**Tracked crawler with flipper arms**

**Who needs it and why**
- Our crews search damaged buildings. They need a remote-controlled crawler that goes in first and sends back pictures and readings.
- We build and repair our field equipment ourselves, so worn parts must be replaceable in our own workshop.
- We need 20 a year.

**What it must do**
- Climb and descend stairs of 180 mm rise and 250 mm going, in either direction, as it often cannot turn round.
- Cross rubble without grounding its belly.
- Drive at 0.75 m/s on the level.
- Raise either end of itself, fully loaded, with its flippers. A flipper makes a half turn in 8 s at most.
- Carry 3 kg of sensors on top.
- Run for 2 hours at an average draw of 110 W.
- On a stop command or lost radio link, stop within 0.5 s and hold on the stairs without power.
- Survive driving into a wall at full speed.

**Limits**
- Width: 500 mm at most.
- Packed for transport: 750 mm long and 300 mm high at most, antenna folded.
- Mass: 30 kg at most without sensors, for a two-person lift.
- Dust, mud, rain and hosing down: IP65 to IEC 60529.

**What it must fit**
- Our battery packs: 25.2 V, 5 Ah, 78 × 60 × 104 mm, 0.74 kg each. Crews change them without tools.
- Our sensor brackets, which clamp to 20 × 20 mm slotted profile (slot 6) with M5 nuts.

**Cost**
- At most 20,000 euro each for parts and assembly.
- At most 15,000 euro in total for dedicated tools.

**Design reasoning**

**What the stairs ask for**

I size everything at the limit: 30 kg plus 3 kg of sensors, or 324 N. The stairs slope at 36°, so the tracks must push 324 × sin 36° = 190 N. That is 95 N a track.

The stair edges lie 308 mm apart. To rest on two edges at all times, the crawler needs 616 mm of straight track. Wheel centres 500 mm apart keep the packed length down but don't reach that. Flippers 150 mm long at both ends make 800 mm.

One pair would give 650 mm, which is just enough. But the main tracks are only 150 mm high at their ends and can't mount a 180 mm step without flippers in front. The crawler must also back out the way it came, so it gets four equal flippers. Folded inward, front and rear tips still clear each other by about 45 mm at the worst take-up setting.

**Tracks that leave no belly**

Narrow tracks beside the hull would leave a belly 286 mm wide to ground on rubble. Instead, two tracks 143 mm wide wrap the whole hull, with a bare gap of only 37 mm between them. A 33 mm keel guards that gap and sits 22 mm above the lug tips. HDPE strips under the hull back the lower runs.

Each track is rubber on a woven aramid sleeve, with 10 mm tooth pitch and two rows of lugs. A rib inside it runs in a groove in the outer wheels and takes side loads both ways.

**Track motors inside the drums**

The hull is full of flipper drives and batteries, but the wheel drums are hollow, with a 103 mm bore. Each 150 W gearmotor is bolted to the nose block between the tracks, and its body lies inside the other side's idler drum. The left track is driven at the front and the right one at the rear, so both sides use the same pieces.

- **Speed:** the gearhead's 350 rpm through 18 and 45 teeth gives 140 rpm. At 360 mm a turn that is 0.84 m/s.
- **Torque:** the stairs need 95 N × 57.3 mm = 5.4 N m. Friction of 0.3 on the HDPE strips adds 131 N × 0.3 × 57.3 mm = 2.3 N m. The axle is rated at 8 N m, with 15 N m peak.
- **Gearhead:** that peak asks 15 / 2.5 = 6 N m of it, and it bears 6.6 N m briefly.
- **Tooth load:** 15 N m / 22.5 mm = 667 N, on hardened 42CrMo4. A bearing at the far end of the pinion shaft takes about two thirds of this load, and the gearhead the rest.
- **Holding:** the motor's 0.2 N m brake through 60:1 holds 12 N m.

The axles are 7075. In steel the four would weigh about 1.1 kg more.

**Flippers driven from outside the track**

The flipper shares its axis with the track wheel. A coaxial tube drive would have to pass between the axle and the outer track wheel, and would cut off that wheel's key. I use a toothed belt outside the track instead, 8 mm pitch and 12 mm wide, on 23 and 44 teeth. It is exposed to dirt, but it leaves the axle free to drive the flipper's own track at the same speed. No wire enters a flipper, so it can turn endlessly.

- **Load:** lifting one end off level ground is hardest with the flippers pointing inward, as their tip wheels then stand only 350 mm from the far wheels. The pair carries 324 × 250 / 350 = 231 N, so each needs 116 N × 0.15 m = 17 N m, or about 19 with the sensors at that end. A lug that touches down up to 28 mm further in raises this briefly to about 24. The flippers are rated at 22 N m, with 33 N m peak.
- **Speed:** 28° a second, or 6.4 s for a half turn.
- **Belt:** each run is set to 400 N. At 20 N m the pull is 20 / 0.0293 = 683 N. Half of that comes off the slack run, which therefore stays tight.
- **Drive bearings:** 800 N of belt pull acts 12.5 mm outside the outer of two 6806 bearings, which stand 20 mm apart. The outer one carries 800 × 32.5 / 20 = 1.3 kN, against a static rating near 3 kN. None of it reaches the gearhead.
- **Axle bearing in the panel:** the belt puts 800 × 162.5 / 127 = 1.0 kN on the 6904. Track pull and half the weight on one flipper bring that to about 1.4 kN, against roughly 3.6 kN static.

**Surviving a wall**

A knock on a flipper tip would go straight into a 546:1 gearhead that bears 22.5 N m. A slip clutch inside the drive pulley lets go first: 2 faces × 0.35 × 1890 N × 15.1 mm = 20 N m. The angle sensor reads the pulley after the clutch, so a slip doesn't lose the flipper's position.

The tip wheel is acetal, with 7.5 mm of rim under its tooth grooves. I estimate a full-speed hit at 2.2 kN, still to be tested. On one tip it puts 2.2 × 30.5 / 39.5 = 1.7 kN on the flipper's outer 6802, against about 0.8 static, and with the belt 4.3 kN on the panel's 6904. Both must be strengthened.

**A sealed hull that sheds heat**

Two packs give 252 Wh, against the 220 Wh needed. Each slides in through a side panel behind a gasketed door with captive thumb screws.

Six identical driver boards sit on thermal pads behind grooves in the 10 mm side panels, to spare a fan or opening; their temperature must still be worked out. O-rings seal the wheel covers and drive housings, and a greased rubber lip closes each drum. The panel's axle bearings stand outside the sealed hull and rely on their own seals. The drive pulleys' bearings do so too, but these close the hull, which makes them a weak point under a hose; if they leak, the boss needs a lip seal.

If the computer's pulses stop, a run line opens after 220 ms. It alone feeds brakes and driver logic.

Someone caught by a track or flipper must be able to stop the crawler on the spot, and can't count on the remote's stop key or find a small main switch in time. So each end of the box has a red emergency stop button in a yellow housing. Either one opens the run line directly; its contact bears 2 A, against the 1.5 A that the line draws. Pulling the button out again must start nothing: once the drivers fall silent, the computer has to withhold its pulses until the remote gives a new start command. This software isn't in the model yet. Sensors on the rails must leave both buttons free.

**Sensors above the tracks**

The gap between the tracks admits two 23 mm hollow posts. They carry two slotted 20 mm rails, with the computer and radio box and a camera at each end. Power and data rise through the posts on sealed plugs that cannot be swapped.

**Making twenty a year**

The tool budget goes on the moulds for tracks and drum lips, which have to be moulded. Everything else must do without dedicated dies, so castings are out. Panels, noses and bulkheads are milled from 6061 plate, with inside corners that suit ordinary cutters. Wheels and pulleys are turned and milled. Deck, floor and the box's shell are laser-cut sheet. Gearmotors, bearings, flipper belts, connectors and sensors are bought.

**Assembly and service**

1. Noses, bulkheads and inner plates are joined into a frame.
2. Axles and drums go in, then the side panels with their flipper drives already tested on the bench.
3. Floor and deck close the hull.
4. Each main track slides on from the side with its two outer wheels inside it.
5. Each flipper goes onto its axle with its track in place, and gets its outer plate last. It comes off whole for a new track or belt.
6. The sensor rail is wired and tried as a unit, then plugged in.

All fuses are reached behind the keel.

**Check against the brief**

- Stairs, both directions: length suffices; torque is close at 7.7 of 8 N m; strip friction and grip to be tested.
- Rubble: to be tested.
- Speed: met, 0.84 m/s against 0.75.
- Raising an end: met on level ground, with 19 N m of the 22 rated, and briefly 24 of the 33 peak. Half turn: met, 6.4 of 8 s.
- 3 kg of sensors: met, 2 MPa in the rails at mid-span. The rail tops have only 40 to 50 mm between box foot and post at each end, and cables cross there, so larger sensors must use the side slots.
- Running time: met by calculation with new packs, 252 / 110 = 2.3 h; aged or cold packs to be tested.
- Holding without power: the brakes suffice, with 12 against 5.4 N m; grip to be tested. Stopping in 0.5 s: to be tested.
- Wall impact: not met until the flippers' outer 6802 and the panels' 6904 bearings are strengthened, then to be tested.
- Width: met, 445 of 500 mm. Packed size: met, about 652 × 267 of 750 × 300 mm.
- Mass: met. The working budget is 22 kg; the pieces may add up to about 25 of the 30 kg, to be weighed.
- IP65: to be tested.
- Packs: they fit, but a folded flipper can bar their change. Brackets: met, slot 6.
- Unit and tool cost: not costed; quotes needed before release.
- Own repairs: tracks, belts and strips come off with hand tools; renewing glued drum lips is to be tried.

Some weak spots stay open. The tracks have no recoil spring, so a trapped stone loads the axles; this must be worked out, or the idler sprung. The track drive has no clutch and relies on the driver's current limit, which doesn't catch the rotor's momentum; that jolt is to be calculated. A folded flipper covers a battery door; with flat packs, the charger must power the robot to swing it away, so it needs a hand release. Rubble that presses a stop button strands the crawler until someone reaches it; the buttons need guards.

design.py (build123d, millimetres) builds the pieces and their assembly, and ends with product, the parts list, where each made piece names the folder of its shop programs. Its other words: bodies: what moves as one, the first standing still; joins: how the copies of a body hold; joints: a tree, each at 0 in the pose drawn; couples: gears, screws, belts and cables; cables: drawn only; order: each copy with the way it comes from, and how far; show: about six seconds of the product at work; carries: the load of its use; yearly: how many are made in a year; spec: the ratings, loads, sizes and flows of such a product; drives: what moves each axis; tools: tool points with their payload; tolerances: datums, sizes and fits that matter, by piece. Part 1 of 4:

FILE: design.py
"""Tracked crawler with four flippers, for gathering information at disaster sites.

The front is at -x, so the left side is at -y. Each side is the other turned half round about the upright axis.
Pieces of a side are drawn with x along the robot, y up and z outward; a size whose name ends in _W is a
station along the axles, measured from the centre plane.
"""
import math
from collections import defaultdict, namedtuple
from dataclasses import dataclass
from functools import cache

from build123d import *


# ---------------------------------------------------------------- skeleton
PIVOT_X = 250
FLIPPER_LENGTH = 150
FRONT_DOWN, REAR_UP = 32, 22.5
PULLEY_Y = -13
TAKE_UP, BELT_TAKE_UP = 1.5, 2  # each way: of idler axles and flipper tips, and of the drive bosses

# ---------------------------------------------------------------- tracks and wheels
TOOTH_PITCH, WHEEL_TEETH = 10, 36
PITCH_R = TOOTH_PITCH * WHEEL_TEETH / math.tau
WHEEL_R, BAND = 56.3, 3
TOOTH_AT_R, TOOTH_R, GROOVE_R = 56.7, 3, 3.2  # round teeth
CORD_T, CORD_EDGE = 0.8, 1  # tension layer on the pitch line
GUIDE, GUIDE_R, GUIDE_GROOVE, GUIDE_GROOVE_R = 4, 51.8, 5, 51.5  # rib inside a flipper track and its groove
MAIN_GUIDE_W, MAIN_GUIDE_R, MAIN_GROOVE_R = 150.5, 50.8, 50.5  # a main track's rib, twice as high as its teeth, and its groove in the rim wheels
LUG_TIP_R, LUG_FOOT, LUG_WAIST, LUG_TIP, LUG_WIDTH = 75, 26, 10, 2.6, 44
MAIN_LUGS, MAIN_LUG_X, FLIPPER_LUGS = 31, -6, 15
TRACK_W, TRACK_WIDTH = 18.5, 143
FLIPPER_TRACK_W, FLIPPER_TRACK_WIDTH = 190, 26
TOOTH_ANGLE = 360 / WHEEL_TEETH
FLIPPER_PHASE = (FRONT_DOWN % TOOTH_ANGLE + REAR_UP % TOOTH_ANGLE) / 2

# ---------------------------------------------------------------- standard parts
Bearing = namedtuple("Bearing", "bore outside width land")
SMALL, LARGE = Bearing(15, 24, 5, 17.6), Bearing(20, 37, 9, 25)  # 6802 and 6904
TINY, THIN = Bearing(8, 16, 5, 10.6), Bearing(30, 42, 7, 33)  # 688 and 6806
PITCH = {3: 0.5, 4: 0.7, 5: 0.8}
CLEAR = {3: 3.4, 4: 4.5, 5: 5.5}
SINK = {3: 6.72, 4: 8.96, 5: 11.2}  # ISO 10642
KEYWAY = {2: (1.2, 1), 4: (2.5, 1.8), 5: (3, 2.3), 6: (3.5, 2.8)}  # DIN 6885: depth in shaft and in hub
DOWEL, DOWEL_LENGTH = 4, 12
PLAIN_WASHER, SEALING_WASHER = (5.3, 10, 1), (5.7, 10, 1)  # for M5: ISO 7089, and a bonded seal
CLINCH_D, BOX_STANDOFF, FLOOR_STANDOFF = 4.2, 8, 18
LEAD_IN, SLIP, PRESS, REAMING = 0.5, 0.03, 0.02, 0.2
SMALL_SEAT, LARGE_SEAT = SMALL.outside - PRESS / 2, LARGE.outside - PRESS  # M7 and N7, at their middle
ACETAL_SEAT, SLIDING_SEAT = SMALL.outside - 4 * PRESS, SMALL.outside + PRESS
END_PLAY = 0.3  # at the second bearing of each axle and flipper, so that no screw preloads the pair

# ---------------------------------------------------------------- hull
HULL_X, HULL_Y = 190, 47
PANEL_W, PANEL_T, PANEL_EAR_X, PANEL_EAR_R = 133, 10, 218, 28
PANEL_FACE_W = PANEL_W + PANEL_T
FINS, FIN_X, FIN_PITCH, FIN_GAP, FIN_DEPTH, FIN_END_Y = 14, -121, 9.4, 5, 2.5, -30
BULKHEAD_T, BULKHEAD_WEB = 8, 1.5
BULKHEAD_X = HULL_X - BULKHEAD_T / 2
INNER_W, INNER_T = 24, 6
INNER_X = HULL_X - BULKHEAD_T
COVER_T = 1
DECK_PLAY = 0.5  # at each end, where the deck drops in behind a nose
COVER_SCREW_X, COVER_SCREW_W, END_SCREW_W = (-150, -50, 50, 150), (INNER_W + INNER_T / 2, 137.5), 80
PANEL_SCREW_Y, PANEL_DOWEL_Y, INNER_SCREW_Y = 38, 22, (30, -40)
STRIP_LENGTH, STRIP_WIDTH, STRIP_T, STRIP_RAMP = 372, 11, 5, 3
STRIP_SCREW_X, HEAD_POCKET, HEAD_SEAT = (-165, -100, 0, 100, 165), 6.5, 1.8  # a strip wears 1.5 before a head shows
KEEL_WIDTH, KEEL_T, KEEL_RAMP, KEEL_SCREW_X, HATCH_Y = 33, 5, 2, (49, 128, 171), 10
KEEL_RIM, KEEL_BOSS_D, KEEL_GASKET_PLAY = 1.5, 8, 0.2
CORNER_R = 6.5  # inside corners of milled pockets

NOSE_W, NOSE_R, NOSE_TOP, NOSE_FLAT_X, NOSE_TIP_X = 13, 36, 49, 30, -34
NOSE_BACK = PIVOT_X - HULL_X
NOSE_SCREW_Y, NOSE_DOWEL_Y = (-38, -14, 12), (-26, -1)
DUCT_D, DUCT_Y, PORT_D, PORT = 18, 28, 12, (26, 31)  # cable way from post and drums into the hull
BUSH_D, BUSH_FLANGE = 21, (23, 1.5)
WHEEL_COVER_R, WHEEL_COVER_T, PLUG_R, AXLE_PASSAGE = 59, 2.5, 45, 21
WHEEL_COVER_SCREWS = [(x, j * y) for x, y in ((-15, 22.5), (15, 35), (41, 18)) for j in (-1, 1)]
CHEEK_RING, CHEEK_GROOVE, CHEEK_GROOVE_INSET, CHEEK_GROOVE_R = (82, 1.5), (2, 1.1), 2.7, 52  # O-ring under each cover; its groove's width and depth

# An idler axle runs in a slide in the nose and a block in the panel. Each has a screw that sets it: 120 N in each run of the track
SLIDE_X, SLIDE_Y, SLIDE_T, SLIDE_R, SLIDE_POCKET_X, LOCK_SCREW_Y = (-26, 13.7), 17.5, 11, 5, 20, -9
SLIDE_PLAY = 0.15  # under the wheel cover
BLOCK_T, BLOCK_BOSS, BLOCK_R, BLOCK_SCREW, BLOCK_EAR_R, BLOCK_WINDOW = 7, 44, 24, (-51, 36), 6.5, (-52, -26, -26, 26)
JACK_Y, JACK_W = 29, 128.5

BATTERY_X, BATTERY, BATTERY_R, BATTERY_W, BATTERY_PLAY, BATTERY_NOSE = 72, (78, 60, 104), 4, 39, 0.6, 1.5
FUNNEL, REBATE, REBATE_R, WINDOW_R = 2.5, 3, 2.5, 4.5
DOOR_X, DOOR_T, DOOR_EAR, THUMB_SCREWS = (9, 122.5), 4, 9, [(15, -37), (126, 39)]
THUMB_HEAD, THUMB_THREAD, THUMB_NECK, THUMB_NECK_D = (16, 20, 4.5), 6, 8, 2.8  # across, high, knurled height; thread and neck to DIN 7964
GASKET, GASKET_T, GASKET_SEAT, GASKET_PLAY = (94, 76), 3, 2, 0.2
GASKET_OPENING, OPENING_R, DOOR_RECESS = (72, 54), 3, 1  # the door's thick middle stands in the opening, DOOR_RECESS off the battery
TRAY_T, TRAY_SIDE, TRAY_BACK, TRAY_PLAY = 1.5, 22, 46, 0.3  # its open end lies in a rebate behind the window
SOCKET, SOCKET_SCREW_X, SOCKET_FLANGE = (24, 10), 21, 3

# ---------------------------------------------------------------- track drive and axle
MODULE, GEAR_TEETH, PINION_TEETH, BACKLASH = 1, 45, 18, 0.08
GEAR_CENTRES = MODULE * (GEAR_TEETH + PINION_TEETH) / 2
GEAR_W, GEAR_WIDTH, GEAR_BORE, GEAR_HOLES = 17, 11, 17, (6, 7, 15.5)  # lightening holes: count, diameter, radius
PINION_W, PINION_WIDTH, PINION_HUB = 16.5, 12, (14, 4.5)
Motor = namedtuple("Motor", "sections pilot shaft shaft_length screw circle key key_at key_length")
TRACK_MOTOR = Motor([(32, 36), (32, 60), (30, 26)], 19, 8, 25, 3, 26, 2, 11.5, 16)  # gearhead, motor, brake with encoder
FLIPPER_MOTOR = Motor([(42, 66), (40, 26), (36, 30)], 25, 12, 28, 4, 32, 4, 16, 20)
TRACK_MOTOR_W, FLIPPER_MOTOR_W, SHAFT_SHOULDER = 9, 124, 3
BRIDGE_W, BRIDGE_D, BRIDGE_BORE, BRIDGE_BEARING_W, BRIDGE_END_W, BRIDGE_RELIEF_R = 12, 33, 21, 29, 35, 27.5
DRUM_W, DRUM_BAND, DRUM_R, DRUM_BORE, DRUM_WEB_W, DRUM_WEB, HUB_D = 18.5, 15, 53.4, 103, 117, 2.5, 32
DRUM_WEB_AT_HUB, DRUM_SEAT, DRUM_SEAT_W, DRUM_HUB_BORE = 5.5, 104, 112.5, 100  # the drum hangs on this web alone
TONGUE, TONGUE_LENGTH, NOTCH_X, NOTCH_R = 8, 2, 51, 0.8  # on the drum's end, and its notch in the hub's collar
SEAL_WALL, SEAL_SLEEVE, SEAL_COLLAR = 1.5, 4, (104, 1)  # collar: diameter, thickness
LIP_D, LIP_BACK_D, LIP_EDGE, LIP_PRESS = 110, 111, 0.8, 1.3  # the cover bends the lip back by LIP_PRESS; it seals from 0.3 to 2.3
RIM_W, RIM_WIDTH, RIM_HUB_W = 145, 17, PANEL_W + LARGE.width
PIVOT_BEARING_W = 168
ROOT_HUB_W = PIVOT_BEARING_W + LARGE.width
SPOKES, SPOKE, RIM_INSIDE_R, ROOT_INSIDE_R = 6, 3.5, 49, 50
TIP_SPOKE, TIP_INSIDE_R = 3, 46  # the acetal wheel's rim takes the knocks on a flipper's tip
FLANGE_R, FLANGE_BORE, FLANGE_T, FLANGE_SCREW_R = 59, 86, 3, 48.5
FLANGE_W = RIM_W + RIM_WIDTH
AXLE_W, AXLE_END_W, AXLE_MIDDLE_D, AXLE_COLLAR_D, AXLE_BORE = NOSE_W - SMALL.width, 213.8, 20, 28, (9, 86)
Key = namedtuple("Key", "size length at shaft")
GEAR_KEY, DRUM_KEY = Key(5, 10, 22, GEAR_BORE), Key(6, 14, 125, LARGE.bore)
RIM_KEY, ROOT_KEY = Key(6, 14, 154, LARGE.bore), Key(5, 20, 194, SMALL.bore)

# ---------------------------------------------------------------- flipper
PLATE_R = 56.5
INNER_PLATE_W, INNER_PLATE_T, INNER_PLATE_RIM = 184, 5, 2
TERRACES, TERRACE_STEP, TAPER_R, RIB, TAPER_WALL, TAPER_POCKET_X = (24, 32, 40), 0.75, (44, 16), 6, 4, (54, 134)
CORE_W, CORE_T, CORE_Y, CORE_HALF_LENGTH, CORE_WALL = INNER_PLATE_W + INNER_PLATE_T, 28, 53.5, 41, 2.5
OUTER_PLATE_W, OUTER_PLATE_T, OUTER_PLATE_EDGE = CORE_W + CORE_T, 2.5, 1.5
EDGE_SCREWS = [(FLIPPER_LENGTH / 2 + 34 * i, 50 * j) for j in (1, -1) for i in (-1, 0, 1)]
MIDDLE_SCREWS = [(FLIPPER_LENGTH / 2 + 11.5 * i, 0) for i in (-1, 1)]
CAP_D, CAP_T, CAP_SCREW_R = 42, 1.2, 17
HOLDER_W, HOLDER_SPIGOT, CAP_BEARING_W = 208, 28, 209.5
FLIPPER_WHEEL_W, FLIPPER_WHEEL_WIDTH, TIP_SEAT = 190.5, 25, 6.1
SPACER_T, WASHER_T = 2.5, 3.3
PIVOT_PULLEY_W, PIVOT_SPIGOT, PIVOT_SCREW_R = 166, 44, 30
PIVOT_RECESS, PIVOT_SPOKE = (22, 49, 7), 8  # radii and depth; width of six spokes

# ---------------------------------------------------------------- flipper drive: 8M belt, 12 wide
BELT_PITCH, BELT_TEETH, DRIVE_TEETH, PIVOT_TEETH = 8, 58, 23, 44
BELT_W, BELT_WIDTH, BELT_BACK, PITCH_LINE, BELT_TOOTH_R = 167, 12, 2.2, 0.69, 2.4
BELT_GROOVE_R, BELT_TOOTH_DROP, PULLEY_TIP_R = 2.65, 0.9, 1  # groove H8M of ISO 13050
DRIVE_PITCH_R, PIVOT_PITCH_R = (BELT_PITCH * teeth / math.tau for teeth in (DRIVE_TEETH, PIVOT_TEETH))
DRIVE_R, PIVOT_R = round(DRIVE_PITCH_R - PITCH_LINE, 2), round(PIVOT_PITCH_R - PITCH_LINE, 2)
BELT_SPARE = (BELT_PITCH * BELT_TEETH - math.pi * (DRIVE_PITCH_R + PIVOT_PITCH_R)) / 4
BELT_CENTRES = BELT_SPARE + math.sqrt(BELT_SPARE**2 - (PIVOT_PITCH_R - DRIVE_PITCH_R) ** 2 / 2)
PULLEY_X = round(PIVOT_X - math.sqrt(BELT_CENTRES**2 - PULLEY_Y**2), 2)
BELT_SLOPE = math.degrees(math.atan2(-PULLEY_Y, PIVOT_X - PULLEY_X))
BELT_PHASE = math.radians((REAR_UP - BELT_SLOPE) % (360 / PIVOT_TEETH)) * PIVOT_PITCH_R
PULLEY_W, PULLEY_WIDTH, PULLEY_SHOULDER, PULLEY_FLANGE_D, PULLEY_FLANGE_T = 165, 16, 47, 62, 1.5
CLUTCH_CAP, SPANNER_HOLE = (42, 1), (3, 2.5, 11)  # thread and pitch
# The boss carries gearmotor and pulley, and slides in the panel. Two jack screws draw it back to 400 N in each run of the belt.
BOSS_D, BOSS_T, BOSS_NOSE_D, BOSS_END_W = 63, 10, 47, 164
BOSS_SCREW, BOSS_EAR_R = (-21, 29), 5.5  # the ears are there to take up the belt
BOSS_TAIL, BOSS_FLOOR_W, BOSS_JACK_W, CABLE_NOTCH = 46, 129, 149, (4, 8, 20)  # notch: width, depth, inner radius
O_RING, O_RING_GROOVE = (54, 2), (26.9, 29.6, 1.5)
BOSS_BEARING_W, SPACER_GROOVE = (137, BOSS_END_W - THIN.width), (40, 4.15)
SNAP_RING, SNAP_GROOVE = (28.8, 33.4, 1.5), 1.6  # SW 30
# Slip clutch in the pulley: 2 faces x 0.35 x 1890 N x 15.1 mm = 20 N m. It is run in and then set to that with a torque wrench, midway between
# the 17.8 N m that give the flipper its peak of 33 and the 22.5 N m that the gearhead bears. The spring gives up to 2600 N
CLUTCH_W, CLUTCH_D, CLUTCH_HOLLOW, PULLEY_BORE = 127.5, 20, (17, 153), (22, 160)  # the last two: diameter, station
CLUTCH_ROOM, CLUTCH_FLOOR_W, CLUTCH_DISC, LINING = 36.4, 167, (35.6, 2), (24, 36, 1)
PRESSURE_PLATE, DOGS, DOG_AT_R, DOG_POCKET, DOG_PLAY = (17, 3), 4, 17.7, 5, 0.1  # bore and thickness; its dogs stand in pockets of the pulley
DISC_SPRING, SPRING_FREE, SPRING_FITTED = (20.4, 40, 1.5), 2.65, 2.1  # DIN 2093 B 40
SENSOR_T, SENSOR_GAP, MAGNET = 2.4, 0.5, (27, 38, 1.5)

# ---------------------------------------------------------------- boards
BOARD_T = 1.6
DRIVER, DRIVER_X, DRIVER_HOLES = (44, 78), (-104, -58, -12), (18, 35)
DRIVER_POCKET_Y, DRIVER_POCKET_DEPTH, PAD, PAD_AT = 31, 4, (26, 22, 5), (6, -6)
DRIVER_BAY, DRIVER_BAY_DEPTH = (29, 87), 1.5  # a board touches the panel only at its corners, which have no copper
DRIVER_PLUGS = {"supply": (-11, -24.5), "motor": (8, -24.5), "encoder": (-6.5, 34.5), "angle": (7.5, 34.5)}
POWER, POWER_HOLES = (250, 44), ((-121, -38, 38, 121), 18)
POWER_PLUGS = {"battery": (70, -15), "thermistor": (52, -17.5), "harness": (104, -14), "charge": (-104, 14), "attitude": (20, -17.5), "resistor": (-20, 16.5)}
POWER_OUTPUTS = [(x, -14) for x in (-104, -64, -24)]  # these, and the battery's two plugs, stand again turned half round
OUTPUT_FUSE_X, PACK_FUSE_X, SMALL_FUSE_X, FUSE_ROOM = (109, 69, 29), 80, 98, 6  # along the middle, under the board

# ---------------------------------------------------------------- rail, box and cameras
POST_X, POST_D, POST_BORE, POST_SHOULDER_Z, POST_SPIGOT = 204, 23, 12, 80, 20
POST_FOOT, POST_TOP, GLAND_THREAD, SMALL_THREAD = (20, 1.5, 10), (20, 1, 9), (16, 1.5, 8), (12, 1.5, 8)  # diameter, pitch, length
SOCKET_COLLAR = (18.5, 2)  # the posts' sockets pass through saddle and nut
COUPLING, SERVICE_COUPLING = (14, 1, 8), (16, 0.75, 8)  # neither post takes the other's plug
SWITCH_THREAD, TRIPOD_THREAD, TRIPOD_SCREW = (12, 0.75, 14), (6.35, 1.27, 9), 25.4  # 12 mm panel switch; 1/4-20 of ISO 1222
STOP_THREAD, STOP_HOUSING, STOP_HEAD, STOP_BUTTON_AT = (16, 1, 28), (31, 5), (27, 3, 10), (42, 46)  # housing: across, high; head: across, neck, height; place on a box end
RAIL, RAIL_LENGTH, RAIL_Y, RAIL_Z = 20, 594, 20.5, 90
RAIL_SLOT = [(3.1, 10), (3.1, 8.2), (5.5, 8.2), (5.5, 6.6), (2.9, 4)]  # 20 series, slot 6
RAIL_TOP = RAIL_Z + RAIL
SADDLE, SADDLE_T, SADDLE_BOSS = (32, 58), 5, 26
POST_NUT_D, POST_NUT_T = 30, 6
BOX_X, BOX_LENGTH, BOX_WIDTH, BOX_HEIGHT = -5, 234, 132, 67.5
BOX_T, BOX_BEND, BOX_FLANGE, BOX_OVERHANG, BOX_END_T, BOX_END_WEB, LOCK_NUT_T = 1.5, 3, 13, 1, 12, 4, 3
BOX_SIDE_SCREW_X, BOX_SIDE_SCREW_Z, BOX_RAIL_SCREW_X, BOX_FLOOR_SCREW_Y = 114, (15, 51), 136, 48
BOX_FOOT_T, BOX_FOOT_EDGE = 2, 8
BOX_Z = RAIL_TOP + BOX_FOOT_T
BOX_PORT_Z, BOX_LOW_PORT = 47, (38, 21)
LID, LID_T, LID_WINDOW, LID_SCREW_X, LID_SCREW_Y = (224, 135), 2, (172, 58), 108, (-40, 0, 40)
LID_SLOTS, LID_SLOT_PITCH, LID_SLOT, LID_SLOT_Y, LID_END_SLOT, LID_END_SLOT_X = 8, 22, (17, 7), 55, (8, 58), 96
LID_EDGE_SCREW, LID_GASKET_T, LID_GAP, LID_GASKET_OPENING = (44, 60), 2, 1.4, (206, 110)
ANTENNA_Z, ANTENNA_LENGTH, ANTENNA_LEAN, SMA = 24, 180, 4, (6.35, 0.71)
COMPUTER_X, COMPUTER, RADIO_X, RADIO, MODULE_INSET = -34, (100, 72), 56, (56, 64), 4
BOX_PAD, SPREADER_T = (38, 40, 2), 5  # each module's heat spreader lies on a pad on the box's floor
CAMERA_X, CAMERA_FOOT, CAMERA_FOOT_T, STALK_D, STALK_HEIGHT = 284, (22, 60), 5, 14, 18
ATTITUDE, ATTITUDE_AT = (24, 40, 10), (14, 8)  # the brake resistor has the same feet

UP, DOWN, MIN_Z, MAX_Z = (0, 0, 1), (0, 0, -1), (Align.CENTER, Align.CENTER, Align.MIN), (Align.CENTER, Align.CENTER, Align.MAX)


# ================================================================ shared features
@dataclass
class Holes:
    """Like holes that open on faces which look along normal. kind: drill, ream, bore or tap; depth is that of the full size."""

    name: str
    kind: str
    d: float
    depth: float
    normal: tuple
    points: list
    through: bool = False
    sink: float = 0
    pitch: float = 0

    def __post_init__(self):
        self.pitch = self.pitch or (PITCH[self.d] if self.kind == "tap" else 0)
        self.core = round(self.d - REAMING, 1) if self.kind == "ream" else self.d - self.pitch
        self.core_depth = self.depth + (0 if self.through else 1 if self.kind == "ream" else 2 * self.pitch)
        self.places = [Location(Plane(point, z_dir=self.normal)) for point in self.points]


def clear(name, screw, depth, normal, points, sunk=False):
    return Holes(name, "drill", CLEAR[screw], depth, normal, points, True, SINK[screw] if sunk else 0)


def seat(name, d, depth, normal, points, through=False):
    return Holes(name, "bore", d, depth, normal, points, through, d + 2 * LEAD_IN)


def cut_holes(sets):
    for holes in sets.values():
        with Locations(*holes.places):
            Cylinder(holes.d / 2, holes.depth, align=MAX_Z, mode=Mode.SUBTRACT)
            if holes.core_depth > holes.depth:
                Cylinder(holes.core / 2, holes.core_depth, align=MAX_Z, mode=Mode.SUBTRACT)
            if holes.sink:
                Cone(holes.d / 2, holes.sink / 2, (holes.sink - holes.d) / 2, align=MAX_Z, mode=Mode.SUBTRACT)


def table(*sets):
    return {holes.name: holes for holes in sets}


def at(z, points):
    return [(x, y, z) for x, y in points]


def ring(r, count, start=0, centre=(0, 0)):
    angles = (math.radians(start + 360 * k / count) for k in range(count))
    return [(centre[0] + r * math.cos(a), centre[1] + r * math.sin(a)) for a in angles]


def corners(x, y, centre=(0, 0)):
    return [(centre[0] + i * x, centre[1] + j * y) for i in (-1, 1) for j in (-1, 1)]


def profile(*points):
    """A turned section from (diameter, z) or (diameter, z, chamfer), as a list of (radius, z)."""
    plain, section = [Vector(p[0] / 2, p[1]) for p in points], []
    for k, point in enumerate(points):
        ways = [(plain[j] - plain[k]).normalized() * point[2] for j in (k - 1, (k + 1) % len(points))] if len(point) > 2 else [Vector()]
        section += [((plain[k] + way).X, (plain[k] + way).Y) for way in ways]
    return section


def sleeve(bore, outside, length, edge=0.3):
    return profile((bore, 0, edge), (outside, 0, edge), (outside, length, edge), (bore, length, edge))


def parted_ring(bore, outside, length):
    return profile((bore, 0), (outside, 0), (outside, length, 0.3), (bore, length, 0.3))


def turn_section(section):
    with BuildSketch(Plane.XZ) as sketch:
        Polygon(*section, align=None)
    revolve(sketch.sketch, Axis.Z)


def cut_keyway(size, bore, length, corner=0):
    with BuildSketch() as sketch:
        Rectangle(bore / 2 + KEYWAY[size][1], size, align=(Align.MIN, Align.CENTER))
        if corner:
            fillet(sketch.vertices(), corner)
    extrude(sketch.sketch, length, mode=Mode.SUBTRACT)


def cut_key_seat(key, origin):
    with BuildSketch(Plane((key.shaft / 2 - KEYWAY[key.size][0], 0, key.at - origin), x_dir=UP, z_dir=(1, 0, 0))) as sketch:
        SlotOverall(key.length, key.size)
    extrude(sketch.sketch, key.size, mode=Mode.SUBTRACT)


def cut_track_grooves(z, width):
    with Locations((0, 0, z)), PolarLocations(TOOTH_AT_R, WHEEL_TEETH):
        Cylinder(GROOVE_R, width, align=MIN_Z, mode=Mode.SUBTRACT)


def cut_belt_grooves(radius, teeth, z, width):
    with BuildSketch(Plane.XY.offset(z)) as sketch:
        Circle(radius + BELT_GROOVE_R)
        Circle(radius, mode=Mode.SUBTRACT)
        with PolarLocations(radius - BELT_TOOTH_DROP, teeth):
            Circle(BELT_GROOVE_R)
        fillet(sketch.face().inner_wires()[0].vertices(), PULLEY_TIP_R)
    extrude(sketch.sketch, width, mode=Mode.SUBTRACT)


def cut_windows(hub_r, z, width, corner, rim_r=RIM_INSIDE_R, spoke=SPOKE):
    with BuildSketch(Plane.XY.offset(z)) as sketch:
        Circle(rim_r)
        Circle(hub_r, mode=Mode.SUBTRACT)
        with PolarLocations(rim_r / 2 + 1, SPOKES):
            Rectangle(rim_r, spoke, mode=Mode.SUBTRACT)
        fillet(sketch.vertices(), corner)
    extrude(sketch.sketch, width, mode=Mode.SUBTRACT)


def cut_pockets(boxes, z, depth, corner=CORNER_R):
    """Rounded pockets (x0, x1, y0, y1) from z upward."""
    with BuildSketch(Plane.XY.offset(z)) as sketch:
        for x0, x1, y0, y1 in boxes:
            with Locations(((x0 + x1) / 2, (y0 + y1) / 2)):
                RectangleRounded(x1 - x0, y1 - y0, corner)
    extrude(sketch.sketch, depth, mode=Mode.SUBTRACT)


def cut_slots(points, width, travel, z, depth):
    """Slots along x that let a pin of that width go so far each way, from z upward."""
    with BuildSketch(Plane.XY.offset(z)) as sketch, Locations(*points):
        SlotCenterToCenter(2 * travel, width)
    extrude(sketch.sketch, depth, mode=Mode.SUBTRACT)


def cut_groove(inner_r, outer_r, z, width):
    with BuildSketch(Plane.XY.offset(z)) as sketch:
        Circle(outer_r)
        Circle(inner_r, mode=Mode.SUBTRACT)
    extrude(sketch.sketch, width, mode=Mode.SUBTRACT)


def around(centre, size, gap=0):
    return (centre[0] - size[0] / 2 - gap, centre[0] + size[0] / 2 + gap, centre[1] - size[1] / 2 - gap, centre[1] + size[1] / 2 + gap)


class Loop:
    """The pitch line round two wheels on the x axis. Distances run anticlockwise from the far side of the second wheel."""

    def __init__(self, x1, r1, x2, r2):
        self.wheels = (x1, r1, x2, r2)
        self.wrap = math.pi / 2 + math.asin((r2 - r1) / (x2 - x1))
        self.run = (x2 - x1) * math.sin(self.wrap)
        self.length = 2 * (r2 * self.wrap + self.run + r1 * (math.pi - self.wrap))

    def point(self, s, out=0):
        x1, r1, x2, r2 = self.wheels
        s %= self.length
        side, s = (1, s) if s <= self.length / 2 else (-1, self.length - s)
        along = min(max(s - r2 * self.wrap, 0), self.run)
        angle = min(s / r2, self.wrap) + max(s - r2 * self.wrap - self.run, 0) / r1
        x, r = x2 + (x1 - x2) * along / self.run, r2 + (r1 - r2) * along / self.run
        return (x + (r + out) * math.cos(angle), side * (r + out) * math.sin(angle))

    def face(self, out):
        top = self.wheels[3] * self.wrap
        a, b, c, d = (self.point(s, out) for s in (top, top + self.run, -top - self.run, -top))
        with BuildSketch() as sketch:
            with BuildLine():
                Line(a, b)
                ThreePointArc(b, self.point(self.length / 2, out), c)
                Line(c, d)
                ThreePointArc(d, self.point(0, out), a)
            make_face()
        return sketch.sketch


MAIN_LOOP = Loop(-PIVOT_X, PITCH_R, PIVOT_X, PITCH_R)
FLIPPER_LOOP = Loop(0, PITCH_R, FLIPPER_LENGTH, PITCH_R)
BELT_LOOP = Loop(0, DRIVE_PITCH_R, BELT_CENTRES, PIVOT_PITCH_R)
MAIN_LUG_AT = [math.pi * PITCH_R / 2 + PIVOT_X - MAIN_LUG_X + k * MAIN_LOOP.length / MAIN_LUGS for k in range(MAIN_LUGS)]
FLIPPER_LUG_AT = [k * FLIPPER_LOOP.length / FLIPPER_LUGS for k in range(FLIPPER_LUGS)]


def band_section(loop, phase=0):
    """A track's band with its round inner teeth; phase turns the teeth about the wheels, in degrees."""
    first = phase / TOOTH_ANGLE * TOOTH_PITCH
    with BuildSketch() as sketch:
        back = loop.face(WHEEL_R + BAND - PITCH_R)
        add(back)
        add(loop.face(WHEEL_R - PITCH_R), mode=Mode.SUBTRACT)
        with Locations(*(loop.point(first + k * TOOTH_PITCH, TOOTH_AT_R - PITCH_R) for k in range(round(loop.length / TOOTH_PITCH)))):
            Circle(TOOTH_R)
        add(back, mode=Mode.INTERSECT)
    return sketch.sketch


def add_guide_rib(loop, inner_r, z=0):
    with BuildSketch(Plane.XY.offset(z)) as sketch:
        add(loop.face(0))
        add(loop.face(inner_r - PITCH_R), mode=Mode.SUBTRACT)
    extrude(sketch.sketch, GUIDE / 2, both=True)


def lug_tips(loop, s):
    return [loop.point(s + way * LUG_TIP / 2, LUG_TIP_R - PITCH_R) for way in (-1, 1)]


def lug_section(loop, stations):
    """Pointed lugs with hollow flanks, rooted in the band."""
    foot, tip = WHEEL_R + BAND - PITCH_R, LUG_TIP_R - PITCH_R
    with BuildSketch() as sketch:
        for s in stations:
            feet = [loop.point(s + way * LUG_FOOT / 2, foot - 0.5) for way in (-1, 1)]
            with BuildLine():
                for way, start, end in zip((-1, 1), feet, lug_tips(loop, s)):
                    ThreePointArc(start, loop.point(s + way * LUG_WAIST / 2, (foot + tip) / 2 - 1), end)
                Line(*lug_tips(loop, s))
                Polyline(feet[0], loop.point(s, foot - 1), feet[1])
            make_face()
    return sketch.sketch


def gear_section(teeth):
    """Involute teeth at 20 degrees, one of them on the x axis."""
    pitch = MODULE * teeth / 2
    base, root, tip = pitch * math.cos(math.radians(20)), pitch - 1.25 * MODULE, pitch + MODULE
    involute = lambda r: math.tan(a := math.acos(min(base / r, 1))) - a
    half = lambda r: (math.pi * MODULE / 2 - BACKLASH) / (2 * pitch) + involute(pitch) - involute(r)
    polar = lambda r, a: (r * math.cos(a), r * math.sin(a))
    start, step = max(base, root), math.tau / teeth
    with BuildSketch() as sketch:
        with BuildLine():
            for a in (k * step for k in range(teeth)):
                for way in (-1, 1):
                    ThreePointArc(*(polar(r, a + way * half(r)) for r in (start, (start + tip) / 2, tip)))
                    if start > root:
                        Line(polar(root, a + way * half(root)), polar(start, a + way * half(start)))
                Line(polar(tip, a - half(tip)), polar(tip, a + half(tip)))
                Line(polar(root, a + half(root)), polar(root, a + step - half(root)))
        make_face()
    return sketch.sketch


# ================================================================ hull
DRIVEN, IDLER = (-PIVOT_X, 0), (PIVOT_X, 0)
PULLEYS = [(-PULLEY_X, PULLEY_Y), (PULLEY_X, PULLEY_Y)]
BOSS_SCREWS = corners(PULLEY_X + BOSS_SCREW[0], BOSS_SCREW[1], (0, PULLEY_Y))
BLOCK_SCREWS = [(BLOCK_SCREW[0], j * BLOCK_SCREW[1]) for j in (-1, 1)]
BLOCK_SLOTS = [(PIVOT_X + x, y) for x, y in BLOCK_SCREWS]
DRIVER_SCREWS = [p for x in DRIVER_X for p in corners(*DRIVER_HOLES, (x, 0))]
FIN_XS = [FIN_X + k * FIN_PITCH for k in range(FINS)]


def cover_threads(z):
    rows = (("deck screws", 1, COVER_SCREW_X), ("floor screws", -1, COVER_SCREW_X), ("strip screws", -1, STRIP_SCREW_X))
    return [Holes(name, "tap", 3, 6, (0, way, 0), [(x, way * HULL_Y, z) for x in xs]) for name, way, xs in rows]


# The dowel at the driven end locates the panel; the other stands in a slot.
DOWEL_DEPTH, DOWEL_SLOT = 7, ((BULKHEAD_X, PANEL_DOWEL_Y), DOWEL + SLIP, 1)  # place, width, play each way
PANEL_HOLES = table(
    seat("axle bearing", LARGE_SEAT, LARGE.width, DOWN, [(*DRIVEN, 0)]),
    Holes("hub passage", "bore", HUB_D, PANEL_T, DOWN, [(*DRIVEN, 0)], True),
    Holes("dowel", "ream", DOWEL + PRESS, DOWEL_DEPTH, DOWN, [(-BULKHEAD_X, PANEL_DOWEL_Y, 0)]),
    Holes("driver screws", "tap", 3, 5.3, DOWN, at(0, DRIVER_SCREWS)),
    Holes("boss screws", "tap", 5, PANEL_T, UP, at(PANEL_T, BOSS_SCREWS), True),
    Holes("panel screws", "drill", 5.8, PANEL_T, UP, at(PANEL_T, corners(BULKHEAD_X, PANEL_SCREW_Y)), True),
    Holes("thumb screws", "tap", 4, PANEL_T, UP, at(PANEL_T, THUMB_SCREWS), True),
    Holes("thumb screw mouths", "drill", 5, THUMB_NECK - DOOR_T, UP, at(PANEL_T, THUMB_SCREWS)),
    *cover_threads(COVER_SCREW_W[1] - PANEL_W),
)
# The window is the tray's mouth: its sill is level with the tray's floor, and a funnel leads the battery in.
WINDOW = around((BATTERY_X, BATTERY_PLAY / 2), BATTERY[:2], BATTERY_PLAY / 2)
WINDOW_REBATE = around((BATTERY_X, BATTERY_PLAY / 2), BATTERY[:2], BATTERY_PLAY / 2 + TRAY_T + TRAY_PLAY)
DRIVER_POCKET = (DRIVER_X[0] - DRIVER[0] / 2, WINDOW_REBATE[0] - 5, -DRIVER_POCKET_Y, DRIVER_POCKET_Y)
DRIVER_BAYS = [around((x, 0), DRIVER_BAY) for x in DRIVER_X]
EAR_WINDOWS = [(-226, -HULL_X - 4, -33, 33), (HULL_X + 4, 222, -29, 29)]
PANEL_POCKETS, PANEL_POCKET_DEPTH = [(-179, -142, 14, 37), (142, 179, 14, 37)], 7


def make_side_panel():
    with BuildPart() as panel:
        with BuildSketch():
            with BuildLine() as half:
                reach = math.hypot(PIVOT_X - PANEL_EAR_X, HULL_Y)
                angle = math.atan2(HULL_Y, PANEL_EAR_X - PIVOT_X) - math.acos(PANEL_EAR_R / reach)
                x, y = PIVOT_X + PANEL_EAR_R * math.cos(angle), PANEL_EAR_R * math.sin(angle)
                Polyline((0, HULL_Y), (PANEL_EAR_X, HULL_Y), (x, y))
                ThreePointArc((x, y), (PIVOT_X + PANEL_EAR_R, 0), (x, -y))
                Polyline((x, -y), (PANEL_EAR_X, -HULL_Y), (0, -HULL_Y))
                mirror(half.line, Plane.YZ)
            make_face()
        extrude(amount=PANEL_T)
        cut_pockets([WINDOW], 0, PANEL_T, BATTERY_R)
        chamfer(panel.faces().sort_by(Axis.Z)[-1].inner_wires()[0].edges(), FUNNEL)
        cut_pockets([WINDOW_REBATE], 0, REBATE, REBATE_R)
        cut_pockets([DRIVER_POCKET], 0, DRIVER_POCKET_DEPTH)
        cut_pockets(DRIVER_BAYS, 0, DRIVER_BAY_DEPTH, WINDOW_R)
        cut_pockets(PANEL_POCKETS, 0, PANEL_POCKET_DEPTH)
        cut_pockets(EAR_WINDOWS, 0, PANEL_T)
        cut_slots(PULLEYS, BOSS_TAIL, BELT_TAKE_UP, 0, PANEL_T)
        cut_slots([IDLER], BLOCK_BOSS, TAKE_UP, 0, PANEL_T)
        cut_slots(BLOCK_SLOTS, CLEAR[5], TAKE_UP, 0, PANEL_T)
        cut_slots([DOWEL_SLOT[0]], *DOWEL_SLOT[1:], 0, DOWEL_DEPTH)
        with BuildSketch(Plane.XY.offset(PANEL_T)), Locations(*((x, HULL_Y) for x in FIN_XS)):
            SlotCenterToCenter(2 * (HULL_Y - FIN_END_Y), FIN_GAP, rotation=90)
        extrude(amount=-FIN_DEPTH, mode=Mode.SUBTRACT)
        cut_holes(PANEL_HOLES)
    return panel.part


BLOCK_BEARING = BLOCK_T + LARGE.width
BLOCK_HOLES = table(
    seat("bearing", LARGE_SEAT, BLOCK_BEARING, DOWN, [(0, 0, 0)]),
    Holes("hub passage", "bore", HUB_D, BLOCK_T + PANEL_T, DOWN, [(0, 0, 0)], True),
    Holes("clamp screws", "tap", 5, BLOCK_T, DOWN, at(0, BLOCK_SCREWS), True),
)


def make_idler_block():
    """Lies behind the panel, with its boss in the panel's slot. A jack screw in the bulkhead, reached through the battery door, pushes it out"""
    x, y = BLOCK_SCREW
    angle = math.atan2(y, x) - math.acos((BLOCK_R - BLOCK_EAR_R) / math.hypot(x, y))
    hub, ear = (Vector(centre) + Vector(math.cos(angle), math.sin(angle)) * r for centre, r in (((0, 0), BLOCK_R), (BLOCK_SCREW, BLOCK_EAR_R)))
    with BuildPart() as block:
        with BuildSketch():
            with BuildLine() as half:
                RadiusArc((BLOCK_R, 0), hub, -BLOCK_R)
                Line(hub, ear)
                RadiusArc(ear, (x - BLOCK_EAR_R, y), -BLOCK_EAR_R)
                Line((x - BLOCK_EAR_R, y), (x - BLOCK_EAR_R, 0))
                mirror(half.line, Plane.XZ)
            make_face()
        extrude(amount=BLOCK_T)
        Cylinder((BLOCK_BOSS - 2 * SLIP) / 2, BLOCK_T + PANEL_T, align=MIN_Z)
        chamfer(block.faces().sort_by(Axis.Z)[-1].edges(), 0.3)
        cut_pockets([BLOCK_WINDOW], 0, BLOCK_T)
        cut_holes(BLOCK_HOLES)
    return block.part


# The bulkhead lies with x across the robot, toward the driven drum, and z pointing out of the hull.
BULKHEAD_HOLES = table(
    clear("nose screws", 5, BULKHEAD_T, DOWN, at(0, [(0, y) for y in NOSE_SCREW_Y])),
    Holes("nose dowels", "ream", DOWEL, BULKHEAD_T, DOWN, at(0, [(0, y) for y in NOSE_DOWEL_Y]), True),
    Holes("cable duct", "bore", BUSH_D, BULKHEAD_T, DOWN, [(0, DUCT_Y, 0)], True),
    Holes("jack screw", "tap", 5, BULKHEAD_T, DOWN, [(-JACK_W, JACK_Y, 0)], True),
    clear("inner plate screws", 3, BULKHEAD_T, UP, at(BULKHEAD_T, [(i * COVER_SCREW_W[0], y) for i in (-1, 1) for y in INNER_SCREW_Y])),
    *(Holes(f"{name} panel screws", "tap", 5, 11.5, (i, 0, 0), at(BULKHEAD_T / 2, [(i * PANEL_W, j * PANEL_SCREW_Y) for j in (-1, 1)])) for name, i in (("near", -1), ("far", 1))),
    *(Holes(f"{name} panel dowel", "ream", DOWEL, DOWEL_LENGTH / 2, (i, 0, 0), [(i * PANEL_W, PANEL_DOWEL_Y, BULKHEAD_T / 2)]) for name, i in (("near", -1), ("far", 1))),
    *(Holes(name, "tap", 3, 7.5, (0, j, 0), at(BULKHEAD_T / 2, [(i * END_SCREW_W, j * HULL_Y) for i in (-1, 1)])) for name, j in (("deck screws", 1), ("floor screws", -1))),
)
BULKHEAD_POCKETS = [
    (*sorted((i * x0, i * x1)), y0, y1) for i in (-1, 1) for x0, x1, y0, y1 in ((7, 22, -43, 14), (32, 76, -43, 43), (84, 117, -43, 43), (100, 129, -32, 16))
]


def make_bulkhead():
    with BuildPart() as bulkhead:
        Box(2 * PANEL_W, 2 * HULL_Y, BULKHEAD_T, align=MIN_Z)
        cut_pockets(BULKHEAD_POCKETS, 0, BULKHEAD_T - BULKHEAD_WEB)
        cut_holes(BULKHEAD_HOLES)
    return bulkhead.part


SOCKET_SCREWS = [(BATTERY_X + i * SOCKET_SCREW_X, 0) for i in (-1, 1)]
ATTITUDE_FEET = [(0, j * (ATTITUDE[1] / 2 - 4)) for j in (-1, 1)]
ATTITUDE_SCREWS = [(ATTITUDE_AT[0] + x, ATTITUDE_AT[1] + y) for x, y in ATTITUDE_FEET]
INNER_HOLES = table(
    Holes("gearmotor tails", "bore", FLIPPER_MOTOR.sections[-1][0] + 2 * BELT_TAKE_UP + 1, INNER_T, UP, at(INNER_T, PULLEYS), True),
    Holes("socket screws", "tap", 3, INNER_T, UP, at(INNER_T, SOCKET_SCREWS), True),
    Holes("sensor screws", "tap", 3, INNER_T, UP, at(INNER_T, ATTITUDE_SCREWS), True),
    *(Holes(f"{name} end screws", "tap", 3, 9, (i, 0, 0), at(INNER_T / 2, [(i * INNER_X, y) for y in INNER_SCREW_Y])) for name, i in (("near", -1), ("far", 1))),
    *cover_threads(INNER_T / 2),
)
INNER_WINDOWS = [(-132, -55, -38, 39), (-45, 2, -38, 39), (55, 132, 14, 39), (55, 132, -38, -14), (26, 45, -38, 39), (100, 132, -9, 9), (-168, -138, 12, 37), (138, 168, 12, 37)]


def make_inner_plate():
    with BuildPart() as plate:
        Box(2 * INNER_X, 2 * HULL_Y, INNER_T, align=MIN_Z)
        cut_pockets(INNER_WINDOWS, 0, INNER_T)
        cut_pockets([around((BATTERY_X, 0), SOCKET, 2)], 0, INNER_T, WINDOW_R)
        cut_holes(INNER_HOLES)
    return plate.part


# The nose stands between the two drums of one end, with x toward the hull and z toward the driven drum.
TRACK_MOTOR_SCREWS = ring(TRACK_MOTOR.circle / 2, 4, -45)  # the first two hold the bridge as well
SLIDE_DEPTH, SLIDE_SCREW_Z = SLIDE_T + SLIDE_PLAY, SLIDE_T / 2 + SLIDE_PLAY - NOSE_W
SLIDE_POCKET = (SLIDE_X[0] - TAKE_UP, SLIDE_POCKET_X, -SLIDE_Y - SLIP, SLIDE_Y + SLIP)
NOSE_HOLES = table(
    seat("driven bearing", SMALL_SEAT, SMALL.width, UP, [(0, 0, NOSE_W)]),
    Holes("axle passage", "bore", AXLE_PASSAGE, 2 * NOSE_W - SLIDE_DEPTH, UP, [(0, 0, NOSE_W)], True),
    *(Holes(f"{name} cover screws", "tap", 3, 6.5, (0, 0, k), at(k * NOSE_W, WHEEL_COVER_SCREWS)) for name, k in (("idler", -1), ("driven", 1))),
    Holes("gearmotor pocket", "bore", TRACK_MOTOR.sections[0][0] + 0.6, NOSE_W + TRACK_MOTOR_W, DOWN, [(GEAR_CENTRES, 0, -NOSE_W)]),
    Holes("bridge recess", "bore", BRIDGE_D, NOSE_W - BRIDGE_W, UP, [(GEAR_CENTRES, 0, NOSE_W)]),
    Holes("gearmotor pilot", "bore", TRACK_MOTOR.pilot, BRIDGE_W - TRACK_MOTOR_W, UP, [(GEAR_CENTRES, 0, BRIDGE_W)], True),
    clear("gearmotor screws", 3, BRIDGE_W - TRACK_MOTOR_W, UP, at(BRIDGE_W, [(GEAR_CENTRES + x, y) for x, y in TRACK_MOTOR_SCREWS])),
    Holes("port", "drill", PORT_D, 2 * NOSE_W, DOWN, [(*PORT, -NOSE_W)], True),
    Holes("small lightening", "drill", 11, 2 * NOSE_W, DOWN, at(-NOSE_W, corners(7, 25.5, (4, 0))), True),
    Holes("large lightening", "drill", 18, 2 * NOSE_W, DOWN, [(28, -29, -NOSE_W)], True),
    clear("take-up screw", 5, SLIDE_POCKET[0] - NOSE_TIP_X, (-1, 0, 0), [(NOSE_TIP_X, 0, SLIDE_SCREW_Z)]),
    Holes("lock screw", "tap", 4, SLIDE_POCKET[0] - NOSE_TIP_X, (-1, 0, 0), [(NOSE_TIP_X, LOCK_SCREW_Y, SLIDE_SCREW_Z)], True),
    Holes("nose screws", "tap", 5, 9.5, (1, 0, 0), [(NOSE_BACK, y, 0) for y in NOSE_SCREW_Y]),
    Holes("dowels", "ream", DOWEL, DOWEL_LENGTH / 2, (1, 0, 0), [(NOSE_BACK, y, 0) for y in NOSE_DOWEL_Y]),
    Holes("cable duct", "drill", DUCT_D, NOSE_BACK - PORT[0] + 4, (1, 0, 0), [(NOSE_BACK, DUCT_Y, 0)]),
    Holes("post thread", "tap", POST_FOOT[0], POST_FOOT[2] + 3, (0, 1, 0), [(PIVOT_X - POST_X, NOSE_TOP, 0)], pitch=POST_FOOT[1]),
)


def nose_outline():
    def tangent(y):
        angle = math.atan2(abs(y), NOSE_FLAT_X) + math.acos(NOSE_R / math.hypot(NOSE_FLAT_X, y))
        return (NOSE_R * math.cos(angle), math.copysign(NOSE_R * math.sin(angle), y))

    with BuildSketch() as outline:
        with BuildLine():
            Polyline(tangent(-HULL_Y), (NOSE_FLAT_X, -HULL_Y), (NOSE_BACK, -HULL_Y), (NOSE_BACK, NOSE_TOP), (NOSE_FLAT_X, NOSE_TOP), tangent(NOSE_TOP))
            ThreePointArc(tangent(NOSE_TOP), (-NOSE_R, 0), tangent(-HULL_Y))
        make_face()
        split(bisect_by=Plane.YZ.offset(NOSE_TIP_X))
    return outline.sketch


def cheek_seal_area(out=0):
    """What a cheek's O-ring shuts in: every pocket, port and screw. Its edge is the ring's centre line, or lies so far outside it."""
    with BuildSketch() as area:
        add(nose_outline())
        offset(amount=-CHEEK_GROOVE_INSET - CORNER_R)
        Circle(CHEEK_GROOVE_R - CORNER_R, mode=Mode.INTERSECT)
        offset(amount=CORNER_R + out)
    return area.sketch


def make_nose():
    width, depth = CHEEK_GROOVE
    with BuildPart() as nose:
        extrude(nose_outline(), NOSE_W, both=True)
        with BuildSketch(Plane.XY.offset(-NOSE_W), Plane.XY.offset(NOSE_W - depth)):
            add(cheek_seal_area(width / 2))
            add(cheek_seal_area(-width / 2), mode=Mode.SUBTRACT)
        extrude(amount=depth, dir=UP, mode=Mode.SUBTRACT)
        cut_pockets([SLIDE_POCKET], -NOSE_W, SLIDE_DEPTH, SLIDE_R)
        cut_holes(NOSE_HOLES)
    return nose.part


SLIDE_HOLES = table(
    seat("bearing", SMALL_SEAT, SMALL.width, UP, [(0, 0, SLIDE_T)]),
    Holes("axle passage", "bore", AXLE_PASSAGE, SLIDE_T, UP, [(0, 0, SLIDE_T)], True),
    Holes("take-up screw", "tap", 5, 10, (-1, 0, 0), [(SLIDE_X[0], 0, SLIDE_T / 2)]),
)


def make_idler_slide():
    """Carries an idler axle's inner bearing, under the wheel cover. A screw on a sealing washer draws it out, and one with thread sealant locks it"""
    with BuildPart() as slide:
        with BuildSketch(), Locations((sum(SLIDE_X) / 2, 0)):
            RectangleRounded(SLIDE_X[1] - SLIDE_X[0], 2 * SLIDE_Y, SLIDE_R)
        extrude(amount=SLIDE_T)
        cut_holes(SLIDE_HOLES)
    return slide.part


WHEEL_COVER_HOLES = table(
    Holes("axle passage", "bore", AXLE_PASSAGE + 1, WHEEL_COVER_T, UP, [(0, 0, WHEEL_COVER_T)], True),
    Holes("gearmotor passage", "bore", BRIDGE_D + 0.6, WHEEL_COVER_T, UP, [(GEAR_CENTRES, 0, WHEEL_COVER_T)], True),
    Holes("cable port", "bore", PORT_D + 1, WHEEL_COVER_T, UP, [(*PORT, WHEEL_COVER_T)], True),
    Holes("grease plugs", "tap", 4, WHEEL_COVER_T, UP, at(WHEEL_COVER_T, ring(PLUG_R, 2, 90)), True),
    clear("cover screws", 3, WHEEL_COVER_T, UP, at(WHEEL_COVER_T, WHEEL_COVER_SCREWS)),
)


def make_wheel_cover():
    """Closes a drum's mouth. It is screwed to either cheek of the nose over an O-ring, and the drum's seal runs on its plain face."""
    with BuildPart() as cover:
        Cylinder(WHEEL_COVER_R, WHEEL_COVER_T, align=MIN_Z)
        cut_holes(WHEEL_COVER_HOLES)
    return cover.part

# The seal lies with z = 0 on the drum's mouth, and its lip is drawn free.
SEAL_BORE, LIP_Z = DRUM_BORE - 2 * SEAL_WALL, NOSE_W + WHEEL_COVER_T - LIP_PRESS - DRUM_W
SEAL_SECTION = profile(
    (SEAL_BORE, -SEAL_COLLAR[1]), (LIP_D, LIP_Z), (LIP_BACK_D, LIP_Z + LIP_EDGE), (SEAL_COLLAR[0], -SEAL_COLLAR[1]),
    (SEAL_COLLAR[0], 0), (DRUM_BORE, 0), (DRUM_BORE, SEAL_SLEEVE, LEAD_IN), (SEAL_BORE, SEAL_SLEEVE),
)


def make_drum_seal():
    """A greased face lip that turns with the drum. It follows end play, wear and the idler's take-up, and flings dirt off"""
    return turned_piece(SEAL_SECTION)


COVER_ROWS = [(x, j * w) for j in (-1, 1) for w in COVER_SCREW_W for x in COVER_SCREW_X]
COVER_ENDS = corners(BULKHEAD_X, END_SCREW_W)
POWER_SCREWS = [(x, j * POWER_HOLES[1]) for x in POWER_HOLES[0] for j in (-1, 1)]
STRIP_ROWS = [j * w for j in (-1, 1) for w in COVER_SCREW_W]
KEEL_SCREWS = [(i * x, 0) for i in (-1, 1) for x in KEEL_SCREW_X]
FUSE_GROUPS = [(OUTPUT_FUSE_X[2], OUTPUT_FUSE_X[2]), (OUTPUT_FUSE_X[1], PACK_FUSE_X), (SMALL_FUSE_X, OUTPUT_FUSE_X[0])]
HATCHES = [(*sorted((i * (x0 - FUSE_ROOM), i * (x1 + FUSE_ROOM))), -HATCH_Y, HATCH_Y) for i in (-1, 1) for x0, x1 in FUSE_GROUPS]
DECK_HOLES = table(clear("screws", 3, COVER_T, UP, at(COVER_T, COVER_ROWS + COVER_ENDS)))
FLOOR_HOLES = DECK_HOLES | table(
    clear("strip screws", 3, COVER_T, UP, at(COVER_T, [(x, y) for y in STRIP_ROWS for x in STRIP_SCREW_X])),
    Holes("clinched parts", "drill", CLINCH_D, COVER_T, UP, at(COVER_T, POWER_SCREWS + KEEL_SCREWS), True),
)


def flat_plate(size, thickness, holes, corner=1, openings=()):
    with BuildPart() as plate:
        with BuildSketch():
            RectangleRounded(*size, corner)
        extrude(amount=thickness)
        if openings:
            cut_pockets(openings, 0, thickness, OPENING_R)
        cut_holes(holes)
    return plate.part


def make_deck():
    """Deck, floor, side panels, noses and the box's ends are bedded in a film of sealant that doesn't set, which is left out"""
    return flat_plate((2 * (HULL_X - DECK_PLAY), 2 * PANEL_FACE_W), COVER_T, DECK_HOLES)


def make_floor():
    return flat_plate((2 * HULL_X, 2 * PANEL_FACE_W), COVER_T, FLOOR_HOLES, openings=HATCHES)


STRIP_HOLES = table(
    Holes("heads", "drill", HEAD_POCKET, STRIP_T - HEAD_SEAT, UP, at(STRIP_T, [(x, 0) for x in STRIP_SCREW_X])),
    clear("screws", 3, HEAD_SEAT, UP, at(HEAD_SEAT, [(x, 0) for x in STRIP_SCREW_X])),
    Holes("room for the floor screws", "drill", HEAD_POCKET, STRIP_T, UP, at(STRIP_T, [(x, 0) for x in COVER_SCREW_X]), True),
)
KEEL_HOLES = table(clear("screws", 3, KEEL_T, UP, at(KEEL_T, KEEL_SCREWS), sunk=True))


def ramped_strip(width, thickness, ramp, holes):
    with BuildPart() as strip:
        Box(STRIP_LENGTH, width, thickness, align=MIN_Z)
        chamfer(strip.edges().filter_by(Axis.Y).group_by(Axis.Z)[-1], ramp)
        cut_holes(holes)
    return strip.part


def make_slide_strip():
    return ramped_strip(STRIP_WIDTH, STRIP_T, STRIP_RAMP, STRIP_HOLES)


def keel_pocket(play=0):
    with BuildSketch() as pocket:
        RectangleRounded(STRIP_LENGTH - 2 * (KEEL_RIM + play), KEEL_WIDTH - 2 * (KEEL_RIM + play), WINDOW_R - play)
        with Locations(*KEEL_SCREWS):
            Circle(KEEL_BOSS_D / 2 + play, mode=Mode.SUBTRACT)
    return pocket.sketch


def make_keel():
    """Guards the floor between the tracks, and comes off to give all ten fuses. Its rim and screw bosses stop on the floor"""
    with BuildPart() as keel:
        add(ramped_strip(KEEL_WIDTH, KEEL_T, KEEL_RAMP, KEEL_HOLES))
        extrude(keel_pocket(), GASKET_SEAT, mode=Mode.SUBTRACT)
    return keel.part


def make_keel_gasket():
    """Soft closed-cell foam, squeezed by a third in the keel's pocket with 80 N from each screw"""
    with BuildPart() as gasket:
        extrude(keel_pocket(KEEL_GASKET_PLAY), GASKET_T)
        cut_pockets(HATCHES, 0, GASKET_T, 3)
    return gasket.part


# The thumb screws are screwed through the door, and then hang in it by their necks.
DOOR_HOLES = table(Holes("thumb screws", "tap", 4, DOOR_T, DOWN, at(0, THUMB_SCREWS), True))


def make_battery_door():
    with BuildPart() as door:
        (x0, x1), y, (ear_x, ear_y) = DOOR_X, HULL_Y + 1, THUMB_SCREWS[1]
        with BuildSketch() as outline:
            Polygon((x0, -y), (x1, -y), (x1, ear_y - 2 * DOOR_EAR), (ear_x + DOOR_EAR, ear_y - DOOR_EAR + 3), (ear_x + DOOR_EAR, y), (x0, y), align=None)
            fillet(outline.vertices(), CORNER_R)
            with Locations(THUMB_SCREWS[0]):
                Circle(DOOR_EAR)
            offset(amount=CORNER_R)
            offset(amount=-CORNER_R)
        extrude(amount=DOOR_T)
        cut_pockets([around((BATTERY_X, 0), GASKET, GASKET_PLAY)], 0, GASKET_SEAT)
        with BuildSketch(Plane.XY.offset(DOOR_RECESS)), Locations((BATTERY_X, 0)):
            RectangleRounded(*(side - 2 * GASKET_PLAY for side in GASKET_OPENING), OPENING_R)
        extrude(amount=GASKET_SEAT - DOOR_RECESS)
        cut_holes(DOOR_HOLES)
    return door.part


def make_door_gasket():
    """Seals the door, and laps the battery's rim to keep it in its socket."""
    return flat_plate(GASKET, GASKET_T, {}, CORNER_R, [around((0, 0), GASKET_OPENING)])


# The tray lies with x across the battery, y toward the door and z up; its back stands at y = 0.
TRAY_WIDTH, TRAY_LENGTH, TRAY_BACK_WIDTH = BATTERY[0] + BATTERY_PLAY + 2 * TRAY_T, PANEL_W + REBATE - TRAY_PLAY - INNER_W - INNER_T, 60
TRAY_BEND, TRAY_SOCKET_Z, TRAY_SIDE_FROM = 2 * TRAY_T, TRAY_T + BATTERY[1] / 2, 8
TRAY_HOLES = table(clear("socket screws", 3, TRAY_T, (0, 1, 0), [(i * SOCKET_SCREW_X, TRAY_T, TRAY_SOCKET_Z) for i in (-1, 1)]))


def make_battery_tray():
    with BuildPart() as tray:
        with BuildSketch(Plane.XZ.offset(-TRAY_SIDE_FROM)):
            with Locations((0, TRAY_SIDE)):
                RectangleRounded(TRAY_WIDTH, 2 * TRAY_SIDE, TRAY_BEND)
                RectangleRounded(TRAY_WIDTH - 2 * TRAY_T, 2 * (TRAY_SIDE - TRAY_T), TRAY_BEND - TRAY_T, mode=Mode.SUBTRACT)
                Rectangle(TRAY_WIDTH, TRAY_SIDE, align=(Align.CENTER, Align.MIN), mode=Mode.SUBTRACT)
        extrude(amount=TRAY_SIDE_FROM - TRAY_LENGTH)
        with BuildSketch(Plane.YZ):
            with Locations((TRAY_BACK, TRAY_BACK)):
                RectangleRounded(2 * TRAY_BACK, 2 * TRAY_BACK, TRAY_BEND)
                RectangleRounded(2 * (TRAY_BACK - TRAY_T), 2 * (TRAY_BACK - TRAY_T), TRAY_BEND - TRAY_T, mode=Mode.SUBTRACT)
            Rectangle(TRAY_SIDE_FROM, TRAY_BACK, align=(Align.MIN, Align.MIN), mode=Mode.INTERSECT)
        extrude(amount=TRAY_BACK_WIDTH / 2, both=True)
        with BuildSketch(Plane.XZ), Locations((0, TRAY_SOCKET_Z)):
            RectangleRounded(SOCKET[0] + 0.6, SOCKET[1] + 0.6, 1)
        extrude(amount=-TRAY_T, mode=Mode.SUBTRACT)
        cut_holes(TRAY_HOLES)
    return tray.part


# ================================================================ axle, wheels and tracks
def stations(origin, *points):
    """A turned section given at its stations, moved to start at z = 0."""
    return profile(*((p[0], p[1] - origin, *p[2:]) for p in points))


AXLE_SECTION = stations(
    AXLE_W, (0, AXLE_W), (SMALL.bore, AXLE_W, LEAD_IN), (SMALL.bore, NOSE_W + END_PLAY), (GEAR_BORE, NOSE_W + END_PLAY, 0.3), (GEAR_BORE, GEAR_W + GEAR_WIDTH),
    (AXLE_MIDDLE_D, GEAR_W + GEAR_WIDTH, LEAD_IN), (AXLE_MIDDLE_D, DRUM_WEB_W - 7), (AXLE_COLLAR_D, DRUM_WEB_W - 4), (AXLE_COLLAR_D, DRUM_WEB_W, LEAD_IN),
    (LARGE.bore, DRUM_WEB_W), (LARGE.bore, ROOT_HUB_W - 0.7, 0.3), (SMALL.bore, ROOT_HUB_W - 0.7), (SMALL.bore, AXLE_END_W, 0.3), (0, AXLE_END_W),
)
AXLE_KEYS = (GEAR_KEY, DRUM_KEY, RIM_KEY, ROOT_KEY)
AXLE_HOLES = table(Holes("end screw", "tap", 5, 10.5, UP, [(0, 0, AXLE_END_W - AXLE_W)]), Holes("lightening", "drill", *AXLE_BORE, DOWN, [(0, 0, 0)], sink=AXLE_BORE[0] + 1))


def make_axle():
    with BuildPart() as axle:
        turn_section(AXLE_SECTION)
        for key in AXLE_KEYS:
            cut_key_seat(key, AXLE_W)
        cut_holes(AXLE_HOLES)
    return axle.part


DRUM_END_W = DRUM_WEB_W + DRUM_WEB
